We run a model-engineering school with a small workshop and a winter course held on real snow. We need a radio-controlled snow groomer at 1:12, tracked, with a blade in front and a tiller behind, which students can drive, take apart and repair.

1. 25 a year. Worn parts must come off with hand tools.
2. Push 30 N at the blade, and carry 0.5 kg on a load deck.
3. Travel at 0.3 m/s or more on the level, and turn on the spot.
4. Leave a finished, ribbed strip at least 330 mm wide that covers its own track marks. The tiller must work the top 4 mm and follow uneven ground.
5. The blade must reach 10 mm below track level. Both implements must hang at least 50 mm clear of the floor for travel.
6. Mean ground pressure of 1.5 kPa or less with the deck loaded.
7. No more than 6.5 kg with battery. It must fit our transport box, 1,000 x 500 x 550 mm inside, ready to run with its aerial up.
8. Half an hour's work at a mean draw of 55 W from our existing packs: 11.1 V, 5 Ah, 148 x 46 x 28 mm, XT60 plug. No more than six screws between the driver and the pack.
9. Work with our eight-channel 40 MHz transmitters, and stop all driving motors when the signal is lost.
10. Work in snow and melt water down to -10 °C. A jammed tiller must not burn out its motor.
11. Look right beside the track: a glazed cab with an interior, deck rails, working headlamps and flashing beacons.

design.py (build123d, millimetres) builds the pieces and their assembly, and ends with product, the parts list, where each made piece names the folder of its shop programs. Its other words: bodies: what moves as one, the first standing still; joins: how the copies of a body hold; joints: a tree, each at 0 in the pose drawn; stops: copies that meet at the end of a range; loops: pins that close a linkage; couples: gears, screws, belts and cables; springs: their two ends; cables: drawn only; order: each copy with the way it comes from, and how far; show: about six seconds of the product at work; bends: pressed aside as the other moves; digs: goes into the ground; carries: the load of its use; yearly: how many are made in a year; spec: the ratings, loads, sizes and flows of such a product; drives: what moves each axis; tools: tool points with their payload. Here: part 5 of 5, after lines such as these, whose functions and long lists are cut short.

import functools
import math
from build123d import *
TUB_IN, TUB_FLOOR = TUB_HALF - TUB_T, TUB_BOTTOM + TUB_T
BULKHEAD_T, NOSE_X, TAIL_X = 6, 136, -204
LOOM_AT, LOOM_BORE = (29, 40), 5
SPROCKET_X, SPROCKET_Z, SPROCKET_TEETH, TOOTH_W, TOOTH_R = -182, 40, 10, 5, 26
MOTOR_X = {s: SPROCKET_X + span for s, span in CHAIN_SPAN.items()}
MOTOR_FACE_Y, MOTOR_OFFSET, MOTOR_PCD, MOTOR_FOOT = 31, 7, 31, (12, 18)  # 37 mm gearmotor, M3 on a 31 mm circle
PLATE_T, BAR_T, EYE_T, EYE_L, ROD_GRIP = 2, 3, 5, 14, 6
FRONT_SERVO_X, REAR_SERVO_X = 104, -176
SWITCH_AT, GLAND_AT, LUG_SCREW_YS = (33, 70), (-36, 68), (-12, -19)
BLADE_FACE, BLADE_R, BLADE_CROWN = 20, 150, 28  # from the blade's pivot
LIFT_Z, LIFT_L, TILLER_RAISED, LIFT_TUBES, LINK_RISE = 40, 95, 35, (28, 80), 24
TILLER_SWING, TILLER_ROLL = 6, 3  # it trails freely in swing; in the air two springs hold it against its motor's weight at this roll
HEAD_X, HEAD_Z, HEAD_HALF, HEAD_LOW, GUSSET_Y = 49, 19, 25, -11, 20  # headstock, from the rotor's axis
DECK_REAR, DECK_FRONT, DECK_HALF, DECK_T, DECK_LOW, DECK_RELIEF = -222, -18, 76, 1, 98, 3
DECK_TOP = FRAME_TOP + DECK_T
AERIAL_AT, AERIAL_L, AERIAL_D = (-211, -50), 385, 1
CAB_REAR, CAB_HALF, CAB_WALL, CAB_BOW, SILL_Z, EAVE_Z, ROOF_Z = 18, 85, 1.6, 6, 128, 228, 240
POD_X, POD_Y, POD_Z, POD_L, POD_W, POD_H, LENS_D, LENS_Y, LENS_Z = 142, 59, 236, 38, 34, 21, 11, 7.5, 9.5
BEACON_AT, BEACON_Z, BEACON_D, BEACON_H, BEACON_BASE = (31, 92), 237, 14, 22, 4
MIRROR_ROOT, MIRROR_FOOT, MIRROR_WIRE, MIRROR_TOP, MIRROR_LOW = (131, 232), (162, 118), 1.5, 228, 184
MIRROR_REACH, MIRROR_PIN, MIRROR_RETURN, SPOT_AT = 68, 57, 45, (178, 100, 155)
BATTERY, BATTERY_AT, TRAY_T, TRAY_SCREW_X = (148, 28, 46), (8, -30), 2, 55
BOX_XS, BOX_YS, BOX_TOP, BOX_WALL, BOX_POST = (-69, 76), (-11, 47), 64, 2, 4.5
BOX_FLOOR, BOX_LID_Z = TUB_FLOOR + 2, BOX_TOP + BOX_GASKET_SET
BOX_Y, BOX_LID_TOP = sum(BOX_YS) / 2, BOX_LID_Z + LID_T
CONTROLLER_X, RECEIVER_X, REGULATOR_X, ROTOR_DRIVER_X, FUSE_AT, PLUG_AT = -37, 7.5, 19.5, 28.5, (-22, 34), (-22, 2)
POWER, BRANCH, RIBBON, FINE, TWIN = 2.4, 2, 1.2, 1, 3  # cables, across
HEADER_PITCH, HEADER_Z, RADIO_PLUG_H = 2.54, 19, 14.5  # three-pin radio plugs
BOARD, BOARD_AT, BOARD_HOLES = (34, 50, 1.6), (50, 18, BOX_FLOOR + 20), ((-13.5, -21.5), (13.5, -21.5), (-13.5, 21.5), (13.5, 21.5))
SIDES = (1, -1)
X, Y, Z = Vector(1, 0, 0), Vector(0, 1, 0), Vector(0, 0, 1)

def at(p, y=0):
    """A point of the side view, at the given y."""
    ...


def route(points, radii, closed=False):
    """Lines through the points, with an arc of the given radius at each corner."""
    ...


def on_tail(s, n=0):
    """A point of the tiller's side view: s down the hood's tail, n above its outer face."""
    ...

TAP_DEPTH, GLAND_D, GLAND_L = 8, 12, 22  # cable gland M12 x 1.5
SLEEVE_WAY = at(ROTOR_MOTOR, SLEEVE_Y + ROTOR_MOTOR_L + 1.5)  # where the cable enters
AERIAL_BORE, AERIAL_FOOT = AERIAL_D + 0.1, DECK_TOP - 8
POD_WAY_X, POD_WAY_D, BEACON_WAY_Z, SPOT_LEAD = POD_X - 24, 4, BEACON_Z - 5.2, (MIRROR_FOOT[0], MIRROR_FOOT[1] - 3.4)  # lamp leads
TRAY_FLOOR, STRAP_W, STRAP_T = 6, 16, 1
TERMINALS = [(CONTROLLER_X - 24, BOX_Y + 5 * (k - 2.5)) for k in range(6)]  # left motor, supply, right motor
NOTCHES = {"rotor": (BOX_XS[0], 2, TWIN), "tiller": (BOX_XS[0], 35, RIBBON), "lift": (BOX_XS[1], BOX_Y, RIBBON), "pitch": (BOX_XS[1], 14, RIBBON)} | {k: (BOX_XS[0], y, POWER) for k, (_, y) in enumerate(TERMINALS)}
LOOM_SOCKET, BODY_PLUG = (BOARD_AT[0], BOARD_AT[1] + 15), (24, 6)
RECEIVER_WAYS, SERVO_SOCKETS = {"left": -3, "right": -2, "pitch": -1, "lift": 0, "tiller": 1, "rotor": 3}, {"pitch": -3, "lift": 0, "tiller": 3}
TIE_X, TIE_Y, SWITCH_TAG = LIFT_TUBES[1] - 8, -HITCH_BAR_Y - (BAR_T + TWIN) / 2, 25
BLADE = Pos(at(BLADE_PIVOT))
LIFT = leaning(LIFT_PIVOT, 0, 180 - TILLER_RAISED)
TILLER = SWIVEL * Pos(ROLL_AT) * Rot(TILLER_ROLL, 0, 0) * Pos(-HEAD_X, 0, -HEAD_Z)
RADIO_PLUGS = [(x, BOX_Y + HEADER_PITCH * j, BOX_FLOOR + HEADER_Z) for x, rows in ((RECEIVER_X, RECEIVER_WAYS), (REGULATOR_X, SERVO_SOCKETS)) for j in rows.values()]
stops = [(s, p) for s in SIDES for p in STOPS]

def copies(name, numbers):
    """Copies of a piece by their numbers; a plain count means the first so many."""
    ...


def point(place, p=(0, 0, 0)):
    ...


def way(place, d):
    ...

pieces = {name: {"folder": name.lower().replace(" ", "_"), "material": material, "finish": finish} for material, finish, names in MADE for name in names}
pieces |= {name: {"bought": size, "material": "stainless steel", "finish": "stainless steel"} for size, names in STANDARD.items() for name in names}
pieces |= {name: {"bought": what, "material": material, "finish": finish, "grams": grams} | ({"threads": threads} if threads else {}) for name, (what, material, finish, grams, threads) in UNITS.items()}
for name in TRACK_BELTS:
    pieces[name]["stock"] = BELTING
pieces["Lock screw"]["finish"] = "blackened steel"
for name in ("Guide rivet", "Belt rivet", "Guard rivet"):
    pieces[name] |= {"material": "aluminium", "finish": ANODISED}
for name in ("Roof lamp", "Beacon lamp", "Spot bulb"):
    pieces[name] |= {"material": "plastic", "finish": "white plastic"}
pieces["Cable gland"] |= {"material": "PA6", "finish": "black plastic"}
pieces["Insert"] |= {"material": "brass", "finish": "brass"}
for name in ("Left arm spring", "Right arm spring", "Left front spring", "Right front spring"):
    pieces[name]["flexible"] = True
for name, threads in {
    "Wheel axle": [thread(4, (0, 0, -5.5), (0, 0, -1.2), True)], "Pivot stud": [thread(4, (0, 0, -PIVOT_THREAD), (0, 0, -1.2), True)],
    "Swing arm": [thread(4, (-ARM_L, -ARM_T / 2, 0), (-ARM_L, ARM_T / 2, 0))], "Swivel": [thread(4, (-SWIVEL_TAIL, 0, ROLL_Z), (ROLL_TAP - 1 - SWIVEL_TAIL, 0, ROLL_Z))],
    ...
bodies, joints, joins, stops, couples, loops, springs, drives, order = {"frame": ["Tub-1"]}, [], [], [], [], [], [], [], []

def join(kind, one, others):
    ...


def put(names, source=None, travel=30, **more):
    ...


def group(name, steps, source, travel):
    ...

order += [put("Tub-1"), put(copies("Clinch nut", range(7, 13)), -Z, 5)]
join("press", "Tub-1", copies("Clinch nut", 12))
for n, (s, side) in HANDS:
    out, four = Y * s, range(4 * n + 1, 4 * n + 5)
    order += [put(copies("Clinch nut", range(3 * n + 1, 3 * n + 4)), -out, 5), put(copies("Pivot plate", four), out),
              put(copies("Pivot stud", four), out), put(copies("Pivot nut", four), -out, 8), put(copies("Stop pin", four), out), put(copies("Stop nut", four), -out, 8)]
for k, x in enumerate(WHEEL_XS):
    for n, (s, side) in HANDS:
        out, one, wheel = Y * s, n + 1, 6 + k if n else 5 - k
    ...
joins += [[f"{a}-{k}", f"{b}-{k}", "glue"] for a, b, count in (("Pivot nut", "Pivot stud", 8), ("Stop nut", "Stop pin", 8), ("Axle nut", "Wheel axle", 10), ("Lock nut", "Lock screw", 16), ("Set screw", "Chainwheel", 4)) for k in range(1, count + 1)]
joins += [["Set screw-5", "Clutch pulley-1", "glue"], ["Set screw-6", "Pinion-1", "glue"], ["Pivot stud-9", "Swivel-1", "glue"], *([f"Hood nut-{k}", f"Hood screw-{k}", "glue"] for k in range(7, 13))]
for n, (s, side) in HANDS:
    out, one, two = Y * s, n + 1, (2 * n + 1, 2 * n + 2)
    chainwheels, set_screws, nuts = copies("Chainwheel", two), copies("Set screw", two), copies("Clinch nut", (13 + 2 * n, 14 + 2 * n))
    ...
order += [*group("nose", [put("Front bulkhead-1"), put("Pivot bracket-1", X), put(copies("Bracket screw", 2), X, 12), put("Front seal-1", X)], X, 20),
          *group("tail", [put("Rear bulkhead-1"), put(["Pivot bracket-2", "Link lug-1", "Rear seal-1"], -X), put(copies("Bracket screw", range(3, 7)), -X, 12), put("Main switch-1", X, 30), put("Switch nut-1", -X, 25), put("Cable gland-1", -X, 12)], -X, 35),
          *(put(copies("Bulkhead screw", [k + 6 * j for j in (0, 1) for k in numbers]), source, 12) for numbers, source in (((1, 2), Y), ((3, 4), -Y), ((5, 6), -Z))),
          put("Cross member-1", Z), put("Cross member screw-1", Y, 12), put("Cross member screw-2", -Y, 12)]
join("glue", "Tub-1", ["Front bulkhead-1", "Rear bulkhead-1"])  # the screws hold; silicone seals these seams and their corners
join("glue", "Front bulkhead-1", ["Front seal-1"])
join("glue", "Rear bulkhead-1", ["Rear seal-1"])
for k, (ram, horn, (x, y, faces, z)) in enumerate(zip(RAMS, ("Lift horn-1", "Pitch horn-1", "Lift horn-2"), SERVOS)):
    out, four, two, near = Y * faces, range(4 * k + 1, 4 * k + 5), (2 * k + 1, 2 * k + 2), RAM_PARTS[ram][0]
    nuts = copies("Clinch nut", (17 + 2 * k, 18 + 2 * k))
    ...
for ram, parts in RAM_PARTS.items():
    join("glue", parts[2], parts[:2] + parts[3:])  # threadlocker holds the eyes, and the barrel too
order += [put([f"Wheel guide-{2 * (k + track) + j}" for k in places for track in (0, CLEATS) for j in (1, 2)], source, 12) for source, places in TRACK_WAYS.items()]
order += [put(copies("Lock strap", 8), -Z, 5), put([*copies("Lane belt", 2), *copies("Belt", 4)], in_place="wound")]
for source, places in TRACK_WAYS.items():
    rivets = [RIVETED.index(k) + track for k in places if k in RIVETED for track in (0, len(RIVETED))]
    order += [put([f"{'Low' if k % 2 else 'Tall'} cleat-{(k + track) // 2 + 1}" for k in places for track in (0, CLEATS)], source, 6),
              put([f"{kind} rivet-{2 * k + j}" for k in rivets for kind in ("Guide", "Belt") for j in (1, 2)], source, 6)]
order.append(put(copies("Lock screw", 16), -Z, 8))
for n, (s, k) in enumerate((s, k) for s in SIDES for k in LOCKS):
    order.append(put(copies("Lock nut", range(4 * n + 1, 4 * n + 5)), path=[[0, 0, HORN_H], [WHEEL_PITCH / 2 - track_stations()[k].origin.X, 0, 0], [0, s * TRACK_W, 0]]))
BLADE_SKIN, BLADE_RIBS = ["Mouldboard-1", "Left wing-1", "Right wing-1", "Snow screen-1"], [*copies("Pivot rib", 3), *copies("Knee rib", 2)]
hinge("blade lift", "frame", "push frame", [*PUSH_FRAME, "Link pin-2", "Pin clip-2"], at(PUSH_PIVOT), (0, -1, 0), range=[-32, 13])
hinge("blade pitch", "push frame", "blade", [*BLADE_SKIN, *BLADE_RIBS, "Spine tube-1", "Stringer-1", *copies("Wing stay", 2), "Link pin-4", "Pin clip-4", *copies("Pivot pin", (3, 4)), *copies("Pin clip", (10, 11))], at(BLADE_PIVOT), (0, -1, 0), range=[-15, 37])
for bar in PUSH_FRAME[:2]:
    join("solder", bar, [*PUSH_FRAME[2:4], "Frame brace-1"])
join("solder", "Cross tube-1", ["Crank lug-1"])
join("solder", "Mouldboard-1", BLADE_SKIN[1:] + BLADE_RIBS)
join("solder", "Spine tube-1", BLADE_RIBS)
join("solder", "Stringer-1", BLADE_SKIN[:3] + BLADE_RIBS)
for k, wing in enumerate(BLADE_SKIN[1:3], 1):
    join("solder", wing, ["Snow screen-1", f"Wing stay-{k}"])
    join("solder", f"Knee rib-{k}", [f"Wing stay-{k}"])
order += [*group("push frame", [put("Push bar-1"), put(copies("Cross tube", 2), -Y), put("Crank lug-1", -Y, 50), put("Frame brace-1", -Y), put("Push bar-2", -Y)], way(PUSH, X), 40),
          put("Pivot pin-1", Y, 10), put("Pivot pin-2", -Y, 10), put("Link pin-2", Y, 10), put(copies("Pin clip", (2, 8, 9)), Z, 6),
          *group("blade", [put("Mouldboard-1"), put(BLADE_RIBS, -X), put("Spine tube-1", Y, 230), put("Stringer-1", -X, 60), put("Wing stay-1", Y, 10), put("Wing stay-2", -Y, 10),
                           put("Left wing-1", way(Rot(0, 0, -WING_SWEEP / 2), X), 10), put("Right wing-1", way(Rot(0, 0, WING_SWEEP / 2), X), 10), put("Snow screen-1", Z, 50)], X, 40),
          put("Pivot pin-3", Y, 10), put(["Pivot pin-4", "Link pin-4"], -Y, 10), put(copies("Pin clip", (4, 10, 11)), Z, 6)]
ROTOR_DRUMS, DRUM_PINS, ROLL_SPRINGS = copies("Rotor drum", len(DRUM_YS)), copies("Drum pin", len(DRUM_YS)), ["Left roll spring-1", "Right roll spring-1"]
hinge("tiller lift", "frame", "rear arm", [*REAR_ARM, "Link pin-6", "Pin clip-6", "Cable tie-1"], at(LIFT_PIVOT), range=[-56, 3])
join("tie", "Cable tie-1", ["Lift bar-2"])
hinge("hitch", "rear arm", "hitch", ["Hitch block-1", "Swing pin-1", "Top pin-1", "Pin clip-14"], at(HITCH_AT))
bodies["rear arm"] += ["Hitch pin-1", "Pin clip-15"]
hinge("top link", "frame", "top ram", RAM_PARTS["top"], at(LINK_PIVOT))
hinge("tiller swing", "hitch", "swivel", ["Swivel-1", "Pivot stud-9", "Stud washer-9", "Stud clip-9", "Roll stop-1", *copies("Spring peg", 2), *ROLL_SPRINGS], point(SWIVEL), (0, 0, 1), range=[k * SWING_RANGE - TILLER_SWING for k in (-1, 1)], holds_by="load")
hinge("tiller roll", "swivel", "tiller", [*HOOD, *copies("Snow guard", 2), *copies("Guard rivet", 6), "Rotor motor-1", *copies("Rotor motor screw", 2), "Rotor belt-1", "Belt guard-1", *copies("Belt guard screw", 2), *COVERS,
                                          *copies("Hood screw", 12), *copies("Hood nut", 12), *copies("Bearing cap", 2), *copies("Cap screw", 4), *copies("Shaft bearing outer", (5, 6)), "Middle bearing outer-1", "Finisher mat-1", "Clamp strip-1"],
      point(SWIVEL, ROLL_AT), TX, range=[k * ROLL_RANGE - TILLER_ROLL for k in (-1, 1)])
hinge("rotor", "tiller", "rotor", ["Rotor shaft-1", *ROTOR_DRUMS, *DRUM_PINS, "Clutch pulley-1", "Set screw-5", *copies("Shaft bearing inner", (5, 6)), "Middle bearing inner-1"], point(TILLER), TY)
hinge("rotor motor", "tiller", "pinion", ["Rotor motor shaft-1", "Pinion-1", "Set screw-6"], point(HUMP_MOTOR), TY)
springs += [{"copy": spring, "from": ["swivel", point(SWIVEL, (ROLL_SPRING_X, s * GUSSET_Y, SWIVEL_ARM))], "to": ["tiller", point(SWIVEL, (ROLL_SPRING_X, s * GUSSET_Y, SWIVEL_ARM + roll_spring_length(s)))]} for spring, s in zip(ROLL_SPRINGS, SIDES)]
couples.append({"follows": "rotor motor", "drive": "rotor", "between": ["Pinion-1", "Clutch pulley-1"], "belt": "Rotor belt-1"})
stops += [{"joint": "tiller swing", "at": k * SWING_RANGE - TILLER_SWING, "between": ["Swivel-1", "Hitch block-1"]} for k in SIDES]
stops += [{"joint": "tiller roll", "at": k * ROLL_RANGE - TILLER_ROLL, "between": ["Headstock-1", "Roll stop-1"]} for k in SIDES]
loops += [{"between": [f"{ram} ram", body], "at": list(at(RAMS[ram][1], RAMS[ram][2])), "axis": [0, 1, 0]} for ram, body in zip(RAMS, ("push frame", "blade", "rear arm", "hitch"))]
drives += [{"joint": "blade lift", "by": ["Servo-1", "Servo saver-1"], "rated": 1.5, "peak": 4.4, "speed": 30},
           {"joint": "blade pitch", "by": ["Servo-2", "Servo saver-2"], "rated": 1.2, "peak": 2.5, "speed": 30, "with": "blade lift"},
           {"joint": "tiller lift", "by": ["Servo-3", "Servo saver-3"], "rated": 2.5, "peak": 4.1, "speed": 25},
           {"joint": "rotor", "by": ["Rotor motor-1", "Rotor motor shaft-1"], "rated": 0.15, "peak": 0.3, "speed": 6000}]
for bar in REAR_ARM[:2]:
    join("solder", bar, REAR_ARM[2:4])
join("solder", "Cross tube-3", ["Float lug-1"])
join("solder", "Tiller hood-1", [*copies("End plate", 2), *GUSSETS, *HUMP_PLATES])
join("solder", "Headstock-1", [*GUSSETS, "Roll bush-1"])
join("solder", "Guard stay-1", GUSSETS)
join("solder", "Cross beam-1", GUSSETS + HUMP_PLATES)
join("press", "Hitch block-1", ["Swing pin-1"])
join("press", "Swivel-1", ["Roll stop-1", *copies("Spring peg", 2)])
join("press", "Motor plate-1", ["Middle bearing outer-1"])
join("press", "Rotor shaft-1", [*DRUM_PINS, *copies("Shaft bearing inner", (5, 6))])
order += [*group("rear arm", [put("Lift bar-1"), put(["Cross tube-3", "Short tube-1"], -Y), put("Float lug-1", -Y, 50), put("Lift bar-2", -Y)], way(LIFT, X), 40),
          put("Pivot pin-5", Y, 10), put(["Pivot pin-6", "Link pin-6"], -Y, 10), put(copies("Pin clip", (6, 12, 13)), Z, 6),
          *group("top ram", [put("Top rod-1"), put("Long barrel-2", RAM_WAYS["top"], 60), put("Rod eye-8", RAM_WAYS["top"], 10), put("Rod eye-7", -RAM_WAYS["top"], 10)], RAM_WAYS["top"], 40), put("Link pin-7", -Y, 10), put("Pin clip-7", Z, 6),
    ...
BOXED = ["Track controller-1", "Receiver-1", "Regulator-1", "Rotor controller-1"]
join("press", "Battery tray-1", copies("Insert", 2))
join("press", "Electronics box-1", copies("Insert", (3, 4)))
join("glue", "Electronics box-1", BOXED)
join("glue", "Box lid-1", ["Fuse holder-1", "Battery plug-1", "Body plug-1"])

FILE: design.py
join("press", "Receiver-1", copies("Radio plug", len(RECEIVER_WAYS)))
join("press", "Regulator-1", copies("Radio plug", range(len(RECEIVER_WAYS) + 1, len(RADIO_PLUGS) + 1)))
join("tie", "Battery strap-1", ["Battery-1", "Battery tray-1"])
order += [*group("tray", [put("Battery tray-1"), put(copies("Insert", 2), -Z, 6)], Z, 70),
          *group("box", [put("Electronics box-1"), put(copies("Insert", (3, 4)), -Z, 6), put("Track controller-1", path=[[0, 0, 4], [10, 0, 0], [0, 0, 40]]), put([*BOXED[1:], "Light board-1"], Z, 40), put(copies("Board screw", 4), Z, 10),
                         *(put(plug, Z, 25) for plug in copies("Radio plug", len(RADIO_PLUGS))), put("Box gasket-1", Z), put("Box lid-1", Z), put(copies("Box screw", 4), Z, 12), put(["Fuse holder-1", "Battery plug-1", "Body plug-1"], Z, 10)], Z, 70),
          put(copies("Floor screw", range(11, 15)), -Z, 10), put("Battery-1", Z, 70), put("Battery strap-1", in_place="wound"),
          put(copies("Body post", 6), Z, 15), put("Gasket-1", Z)]

# ---- Body; plastics and fittings are bonded with epoxy, the rails and mirror arms are soft-soldered
join("glue", "Cab shell-1", ["Windscreen frame-1", *copies("Side frame", 2), "Rear frame-1", *copies("Lamp pod", 2), *copies("Beacon foot", 2), "Left mirror arm-1", "Right mirror arm-1"])
join("glue", "Windscreen frame-1", ["Windscreen-1"])
join("glue", "Rear frame-1", ["Rear pane-1"])
join("glue", "Engine hood-1", ["Left louvre-1", "Right louvre-1", "Exhaust shield-1"])
join("glue", "Exhaust shield-1", ["Exhaust pipe-1"])
join("glue", "Aerial-1", ["Aerial socket-1", "Aerial tip-1"])
join("glue", "Body frame-1", ["Deck-1", "Lid-1", *copies("Lid pad", 2)])
body_groups, cab_fittings = [], []
for k, (s, side) in enumerate(zip(SIDES, ("Left", "Right")), 1):
    two, arm, glass_way = (2 * k - 1, 2 * k), f"{side} mirror arm-1", way(Rot(0, 0, -25 * s), -X)
    join("glue", f"Side frame-{k}", [f"Side pane-{k}"])
    join("glue", f"Lamp pod-{k}", copies("Reflector", two))
    joins += [[f"Reflector-{j}", f"Roof lamp-{j}", "glue"] for j in two]
    join("glue", f"Beacon foot-{k}", [f"Beacon lamp-{k}", f"Beacon cap-{k}"])
    join("solder", arm, [f"Mirror pin-{k}"])
    join("glue", f"Mirror head-{k}", [f"Mirror pin-{k}", f"Mirror glass-{k}"])
    join("glue", f"Spot lamp-{k}", [arm, f"Spot bulb-{k}"])
    join("glue", "Deck-1", [f"Deck rail-{k}", f"Rail post-{k}"])
    join("solder", f"Deck rail-{k}", [f"Rail post-{k}", *copies("Rail bar", two)])
    join("solder", f"Rail post-{k}", copies("Rail bar", two))
    body_groups += [{"group": f"rail {k}", "steps": [put(f"Deck rail-{k}"), put(f"Rail post-{k}", -Z), put(copies("Rail bar", two), Y, 10)]},
                    {"group": f"lamps {k}", "steps": [put(f"Reflector-{two[0]}"), put(f"Roof lamp-{two[0]}", -X, 12)]}, {"group": f"lamps {k + 2}", "steps": [put(f"Reflector-{two[1]}"), put(f"Roof lamp-{two[1]}", -X, 12)]},
                    {"group": f"mirror {k}", "steps": [put(arm), put(f"Mirror pin-{k}", way(Rot(0, 0, -50 * s), X), 10), put(f"Mirror head-{k}", [-v for v in glass_way], 10), put(f"Mirror glass-{k}", glass_way, 10), put(f"Spot lamp-{k}", X, 10), put(f"Spot bulb-{k}", X, 12)]},
                    {"group": f"window {k}", "steps": [put(f"Side frame-{k}"), put(f"Side pane-{k}", Y * -s, 10)]}]
    cab_fittings += [put(f"@window {k}", Y * s, 10), put(f"Lamp pod-{k}", Z), put(f"@lamps {k}", X, 15), put(f"@lamps {k + 2}", X, 15), put(f"Beacon foot-{k}", Z, 10), put(f"Beacon lamp-{k}", Z, 10), put(f"Beacon cap-{k}", Z, 15), put(f"@mirror {k}", Y * s, 15)]
order += [*body_groups,
          {"group": "lid", "steps": [put("Lid-1"), put("Lid grommet-1", Z, 8)]},
          {"group": "rear window", "steps": [put("Rear frame-1"), put("Rear pane-1", X, 10)]},
          {"group": "cab", "steps": [put("Cab shell-1"), put("Windscreen frame-1", X), put("Windscreen-1", X, 20), put("@rear window", -X, 10), *cab_fittings]},
          {"group": "cover", "steps": [put("Engine hood-1"), put("Left louvre-1", Y, 35), put("Right louvre-1", -Y, 35), put("Exhaust shield-1", Z, 10), put("Exhaust pipe-1", Z, 15)]},
          *group("body", [put("Body frame-1"), put("Left mudguard-1", Y), put("Right mudguard-1", -Y), put(copies("Mudguard screw", 2), Y, 8), put(copies("Mudguard screw", (3, 4)), -Y, 8), put(copies("Mudguard nut", 2), -Y, 6), put(copies("Mudguard nut", (3, 4)), Y, 6),
                          put("Frame grommet-1", Z, 8), put(copies("Lid pad", 2), -Z, 25), put("Deck-1", Z), put("@rail 1", Z, 10), put("@rail 2", Z, 10), put("Aerial socket-1", Z, 10), put("Aerial nut-1", -Z, 8), put("Cab floor-1", Z), put([*copies("Seat", 2), "Console-1"], Z), put("@cover", Z), put("@cab", Z, 130),
                          put(copies("Body screw", 12), -Z, 12), put("@lid", -Z, 45)], Z, 60),
          put(copies("Deck screw", 4), Z, 10), put("Aerial-1", Z, 28), put("Aerial tip-1", Z, 8)]

# ---- Wiring
# 11.1 V, 15 A: battery > XT60 plug, at which it is also charged > 15 A fuse > main switch, in the plus lead > terminals of the track controller; 1.5 mm2 red and black.
#   Track controller, 2 x 10 A > a 3 A slow fuse each > left and right gearmotor, 1.8 A rated, 5 A stall; one pair of 1.5 mm2 leads each.
#   Its supply terminals > 1 mm2 leads > rotor controller, 10 A, which cuts off after 2 s above 3 A > 3 A slow fuse > rotor motor, 2.2 A, 4.4 A where its clutch slips; a twin cable through the gland and along the arm.
#   Its supply terminals > 1 mm2 leads > regulator.
# 6 V, 10 A: regulator > its own three sockets > lift, pitch and tiller servo, 2.1 A each at stall; three-core leads.
#   Regulator > three patch leads, which bring the servos' pulses > receiver, 0.02 A. The controllers' own 5 V outputs are unplugged.
#   Regulator > light board, 0.17 A > body plug > two beacons, four roof lamps and two spot lamps; two cores each, up the cab's left rear post.
# Signals: aerial > body plug > receiver > both controllers and the servos, as 1 to 2 ms pulses. The servos read their own potentiometers, and their end points are programmed.
# Stop: the main switch cuts every drive; on loss of signal both controllers brake their motors within 0.5 s.


def run(d, corners, body="frame", place=Pos(), radii=None):
    """Stations along straight runs, with bends of just over three diameters unless radii are given."""
    edges = route(corners, radii or [3.1 * d] * len(corners)).order_edges()
    return [[body, point(place, edge @ t), way(place, edge % t)] for edge, t in (*((edge, 0) for edge in edges), (edges[-1], 1))]


def lead(d, colour, *corners):
    return {"d": d, "finish": f"{colour} rubber", "through": run(d, corners)}


def arch(start, end, z):
    """Up from one terminal, across at the height z, and down onto the other."""
    return start, (*start[:2], z), (*end[:2], z), end


def leaves_box(notch):
    """Out through a notch in the box's rim."""
    x, y, d = NOTCHES[notch]
    return (x + math.copysign(5, x), y, BOX_TOP - d / 2)


def from_terminal(k):
    """Up from one of the track controller's terminals, out of the box and over the left gearmotor."""
    out = leaves_box(k)
    return (*TERMINALS[k], TERMINAL_Z), (*TERMINALS[k], out[2]), out, (BEHIND_BOX, out[1], LOW_RUN)

def from_socket(servo, x):
    """Up from a servo's plug on the regulator, in line with its notch by x, and out of the box."""
    plug, out = servo_plugs[servo], leaves_box(servo)
    return plug, (*plug[:2], out[2]), (x, *out[1:]), out


TERMINAL_Z, LOW_RUN, HIGH_RUN, BOX_RUN, SOCKET_Z, BEHIND_BOX = BOX_FLOOR + 21, 70, 82, 62, BOARD_AT[2] + 7.3, -85
LOOM_Z, LOOM_LOOP = 85.5, ((74, LOOM_SOCKET[1]), (74, -6), (4, -6), (4, LOOM_AT[1]))  # this loop lets the body lift 180 mm to be unplugged; it then comes away with the lid
PLUG_Z, BATTERY_TOP, REGULATOR_TOP, DRIVER_TOP = BOX_LID_TOP + 4, TUB_FLOOR + TRAY_FLOOR + BATTERY[2], BOX_FLOOR + HEADER_Z, BOX_FLOOR + 22
PLUG_YS, SWITCH_TAGS = (PLUG_AT[1] + 3.5, PLUG_AT[1] - 3.5), [(TAIL_X + BULKHEAD_T + SWITCH_TAG, SWITCH_AT[0] + k * 6.4, SWITCH_AT[1]) for k in SIDES]
BODY_PLUG_ZS, BODY_PLUG_XS = (BOX_LID_TOP - 6, BOX_LID_TOP + 10), [LOOM_SOCKET[0] + 2 * k for k in range(-5, 5)]  # aerial, eight lamps and their return
motor_tags = [(MOTOR_X[s] + k * 8.25, s * (MOTOR_FACE_Y - 68.5), SPROCKET_Z + MOTOR_OFFSET + 13) for s in SIDES for k in SIDES]
radio_plugs, servo_plugs = ({name: (x, BOX_Y + HEADER_PITCH * j, REGULATOR_TOP + RADIO_PLUG_H) for name, j in rows.items()} for x, rows in ((RECEIVER_X, RECEIVER_WAYS), (REGULATOR_X, SERVO_SOCKETS)))
CABLES = [
    *(lead(POWER, colour, (x, -22, BATTERY_TOP), (x, -22, HIGH_RUN), (x - 18, y, HIGH_RUN), (x - 38, y, PLUG_Z), (PLUG_AT[0] + 12, y, PLUG_Z)) for colour, x, y in zip(("red", "black"), (66, 58), PLUG_YS)),
    lead(POWER, "red", (PLUG_AT[0] - 12, PLUG_YS[0], PLUG_Z), (-46, PLUG_YS[0], PLUG_Z), (-46, FUSE_AT[1], PLUG_Z), (FUSE_AT[0] - 15, FUSE_AT[1], PLUG_Z)),
    lead(POWER, "red", (FUSE_AT[0] + 15, FUSE_AT[1], LOW_RUN), (2, FUSE_AT[1], LOW_RUN), (2, 50, LOW_RUN), (-150, 50, LOW_RUN), (-163, *SWITCH_TAGS[0][1:]), SWITCH_TAGS[0]),
    lead(POWER, "red", *from_terminal(3), (-140, TERMINALS[3][1], LOW_RUN), (-160, *SWITCH_TAGS[1][1:]), SWITCH_TAGS[1]),
    lead(POWER, "black", *from_terminal(2), (BEHIND_BOX, PLUG_YS[1], PLUG_Z + 3), (-60, PLUG_YS[1], PLUG_Z), (PLUG_AT[0] - 12, PLUG_YS[1], PLUG_Z)),
    *(lead(POWER, colour, *from_terminal(k), (*tag[:2], LOW_RUN), tag) for colour, k, tag in zip(("yellow", "blue", "yellow"), (0, 1, 4), motor_tags)),
    lead(POWER, "blue", *from_terminal(5), (-128, 42, LOW_RUN), (*motor_tags[3][:2], LOW_RUN), motor_tags[3]),
    *(lead(BRANCH, colour, *arch((TERMINALS[k][0] + 3.5, TERMINALS[k][1] + shift, TERMINAL_Z), (x, y + 2.5 * (k - 2), top), BOX_RUN + shift - 1))
      for colour, k in (("black", 2), ("red", 3)) for x, y, top, shift in ((REGULATOR_X, -3, REGULATOR_TOP, -1.1), (ROTOR_DRIVER_X, 8, DRIVER_TOP, 1.1))),
    *(lead(FINE, colour, *arch((REGULATOR_X + 3, BOX_Y + 12 - k, REGULATOR_TOP), (BOARD_AT[0] - k, BOARD_AT[1] - 19, SOCKET_Z), BOX_RUN - 5)) for colour, k in (("red", 1), ("black", -1))),
    *(lead(RIBBON, "grey", *arch(radio_plugs[side], (CONTROLLER_X + 24, BOX_Y - 2 * s, BOX_FLOOR + 23), BOX_RUN)) for s, side in zip(SIDES, ("left", "right"))),
    lead(RIBBON, "grey", *arch(radio_plugs["rotor"], (ROTOR_DRIVER_X, BOX_Y + 14, DRIVER_TOP), BOX_RUN)),
    *(lead(RIBBON, "grey", *arch(radio_plugs[servo], (REGULATOR_X, BOX_Y + y, REGULATOR_TOP), BOX_RUN)) for servo, y in zip(SERVO_SOCKETS, (-4, 4, 12))),
    lead(RIBBON, "grey", *from_socket("lift", 65)[:2], (83, BOX_Y, BOX_TOP - RIBBON / 2), (83, 47, PLUG_Z), (FRONT_SERVO_X - 10, 47, PLUG_Z)),
    lead(RIBBON, "grey", *from_socket("pitch", 65), (81, 14, HIGH_RUN), (87, -47, HIGH_RUN), (87, -47, PLUG_Z), (FRONT_SERVO_X - 10, -47, PLUG_Z)),
    lead(RIBBON, "grey", *from_socket("tiller", -50), (BEHIND_BOX, 35, HIGH_RUN), (-145, -29, HIGH_RUN), (-158, -29, LOW_RUN), (REAR_SERVO_X + 10, -29, LOW_RUN)),
    lead(FINE, "white", (RECEIVER_X, BOX_Y + 18, REGULATOR_TOP + 6), (RECEIVER_X, BOX_Y + 18, 55), *((BODY_PLUG_XS[0], LOOM_SOCKET[1], z) for z in (55, BODY_PLUG_ZS[0]))),
    lead(FINE, "white", (BODY_PLUG_XS[0], LOOM_SOCKET[1], BODY_PLUG_ZS[1]), *((*p, LOOM_Z - 2.3) for p in ((BODY_PLUG_XS[0], LOOM_SOCKET[1]), *LOOM_LOOP)),
         *((LOOM_AT[0] + 1.9, LOOM_AT[1], z) for z in (LOOM_Z - 2.3, 98)), (22, 20, 98), (*AERIAL_AT, 98), (*AERIAL_AT, AERIAL_FOOT)),
]
CORE, LOOM_POST_Y, SPOT_RUN = 0.6, 74, 71.5
CABLES += [lead(CORE, "black" if x == BODY_PLUG_XS[-1] else "red", (x, LOOM_SOCKET[1], SOCKET_Z), (x, LOOM_SOCKET[1], BODY_PLUG_ZS[0])) for x in BODY_PLUG_XS[1:]]


def lamp_cores(number, branch):
    """Both cores of one lamp, from the body plug up to the cab floor; branch(k) goes on to the lamp's leg k."""
    for k, colour in zip(SIDES, ("red", "black")):
        shift = Vector(number % 4 - 1.5, number // 4 * 2 - 1 + k / 2, number % 2 * 2 + k / 2 - 2) * 0.7
        pin = Vector(BODY_PLUG_XS[number + 1 if k > 0 else -1], LOOM_SOCKET[1] + shift.Y, BODY_PLUG_ZS[1])
        trunk = [Vector(*p, LOOM_Z) + shift for p in (*LOOM_LOOP, LOOM_AT)]
        yield lead(CORE, colour, pin, (pin.X, pin.Y, trunk[0].Z), *trunk, *branch(k, Vector(shift.X, shift.Y)))


def up_the_post(shift):
    return [Vector(LOOM_AT[0], y, z) + shift for y, z in ((LOOM_AT[1], 130), (LOOM_POST_Y, 160), (LOOM_POST_Y, BEACON_WAY_Z))]


def to_roof_lamp(s, j):
    hole, y, z = (POD_WAY_X, s * POD_Y + 0.7 * j), s * POD_Y + j * LENS_Y, POD_Z + LENS_Z
    return lambda k, shift: [*up_the_post(shift), (hole[0] + 0.4 * k, hole[1], BEACON_WAY_Z), (hole[0] + 0.4 * k, hole[1], z), (POD_X - 15, y + 1.25 * k, z), (POD_X - 10, y + 1.25 * k, z)]


def to_spot(s):
    (x, z), y = SPOT_LEAD, s * SPOT_AT[1]
    return lambda k, shift: [Vector(*LOOM_AT, z) + shift, (LOOM_AT[0], s * 56, z + 0.35 * k), *((u, s * v, z + 0.35 * k) for u, v in ((42, SPOT_RUN), (x, SPOT_RUN), (x, CAB_HALF + 8))),
                             *((SPOT_AT[0] + 4, y + 0.5 * k, height) for height in (MIRROR_FOOT[1] + 10, SPOT_AT[2] - 0.3))]


def to_beacon(s):
    x, y = BEACON_AT[0], s * BEACON_AT[1]
    return lambda k, shift: [*up_the_post(shift), (x + 0.5 * k, 80 if s > 0 else -70, BEACON_WAY_Z), (x + k, y, BEACON_WAY_Z), (x + k, y, BEACON_Z + BEACON_BASE - 2)]


for number, branch in enumerate([*(to_roof_lamp(s, j) for s in SIDES for j in SIDES), *map(to_spot, SIDES), *map(to_beacon, SIDES)]):
    CABLES += lamp_cores(number, branch)
HOSE_X, HOSE_Y, HOSE_FOOT = HEAD_X - 19, 12, at(on_tail(5), 62)


def bow(start, y, top, end, radii):
    """Back from the headstock, up, and in a loop down onto the tiller."""
    return run(TWIN, [start, (HOSE_X, y, start[2]), (HOSE_X, y, top), (end.X, end.Y, top), end], "tiller", TILLER, (0, 10, *radii, 0))


CABLES += [
    {"d": TWIN, "finish": "black rubber", "through": [
        *run(TWIN, [(ROTOR_DRIVER_X, NOTCHES["rotor"][1], DRIVER_TOP), (ROTOR_DRIVER_X, *leaves_box("rotor")[1:]), leaves_box("rotor"), (-92, 2, 77), (-92, -46, 77), (-110, -46, LOW_RUN - 1), (-155, -46, LOW_RUN - 1), (-180, *GLAND_AT), (TAIL_X - GLAND_L, *GLAND_AT)]),
        *(["rear arm", point(LIFT, p), way(LIFT, d)] for p, d in (((41, -47, 15), (0.7, 0.3, 0.7)), ((56, -30, 15), (0.2, 0.8, -0.7)), ((TIE_X, TIE_Y, 0), (1, 0, 0)), ((LIFT_L - 6, TIE_Y - 2, 5), (0.8, 0, 0.6)))),
        *bow((HEAD_X + 10, -9, -2), -HOSE_Y, 57, SLEEVE_WAY + Z * 6, (38, 14))]},
    {"d": TWIN, "finish": "black rubber", "through": bow((HEAD_X - BAR_T, HOSE_Y, 8), HOSE_Y, 52, HOSE_FOOT, (30, 30))},  # dummy hydraulic hose
]

product = {
    "name": "Radio-controlled snow groomer, 1:12",
    "yearly": 25,
    "pieces": pieces, "bodies": bodies, "joins": joins, "joints": joints, "stops": stops, "loops": loops, "couples": couples, "springs": springs, "drives": drives,
    "bends": [["Front seal-1", "Lift rod-1"], ["Front seal-1", "Pitch rod-1"], ["Front seal-1", "Rod eye-3"], ["Rear seal-1", "Tiller rod-1"]],
    "tools": [{"on": "Deck-1", "at": [(DECK_REAR + DECK_FRONT) / 2, 0, DECK_TOP], "payload_kg": 0.5}],
    "digs": [*BLADE_SKIN[:3], "Stringer-1", *ROTOR_DRUMS, *copies("End plate", 2), "Finisher mat-1"],
    "carries": [{"on": ["Deck-1"], "newtons": 5}],
    "cables": CABLES,
    "order": order,
    "show": [
        {"light": True, "seconds": 0.5},
        {"move": {"blade lift": -21, "blade pitch": 21, "tiller lift": -46, "tiller roll": -TILLER_ROLL, "tiller swing": -TILLER_SWING}, "seconds": 1.5},
        {"move": {"left sprocket": 720, "right sprocket": 720, "rotor": 2880}, "seconds": 2, "steady": True},
        {"move": {"left sprocket": 1080, "right sprocket": 900, "rotor": 4320, "tiller swing": 10, "blade pitch": 9}, "seconds": 1, "steady": True},
        {"move": {"blade lift": 10, "blade pitch": -10, "tiller lift": 0, "tiller roll": 0, "tiller swing": 0}, "seconds": 1.5},
    ],
    "spec": {"grams": 5000, "volts": 11.1, "watts": 55, "run_hours": 0.5,
             "loads": [{"on": "Mouldboard-1", "newtons": 30, "way": [-1, 0, 0], "at": point(BLADE, (BLADE_FACE + 2, 0, 0))}]},
}
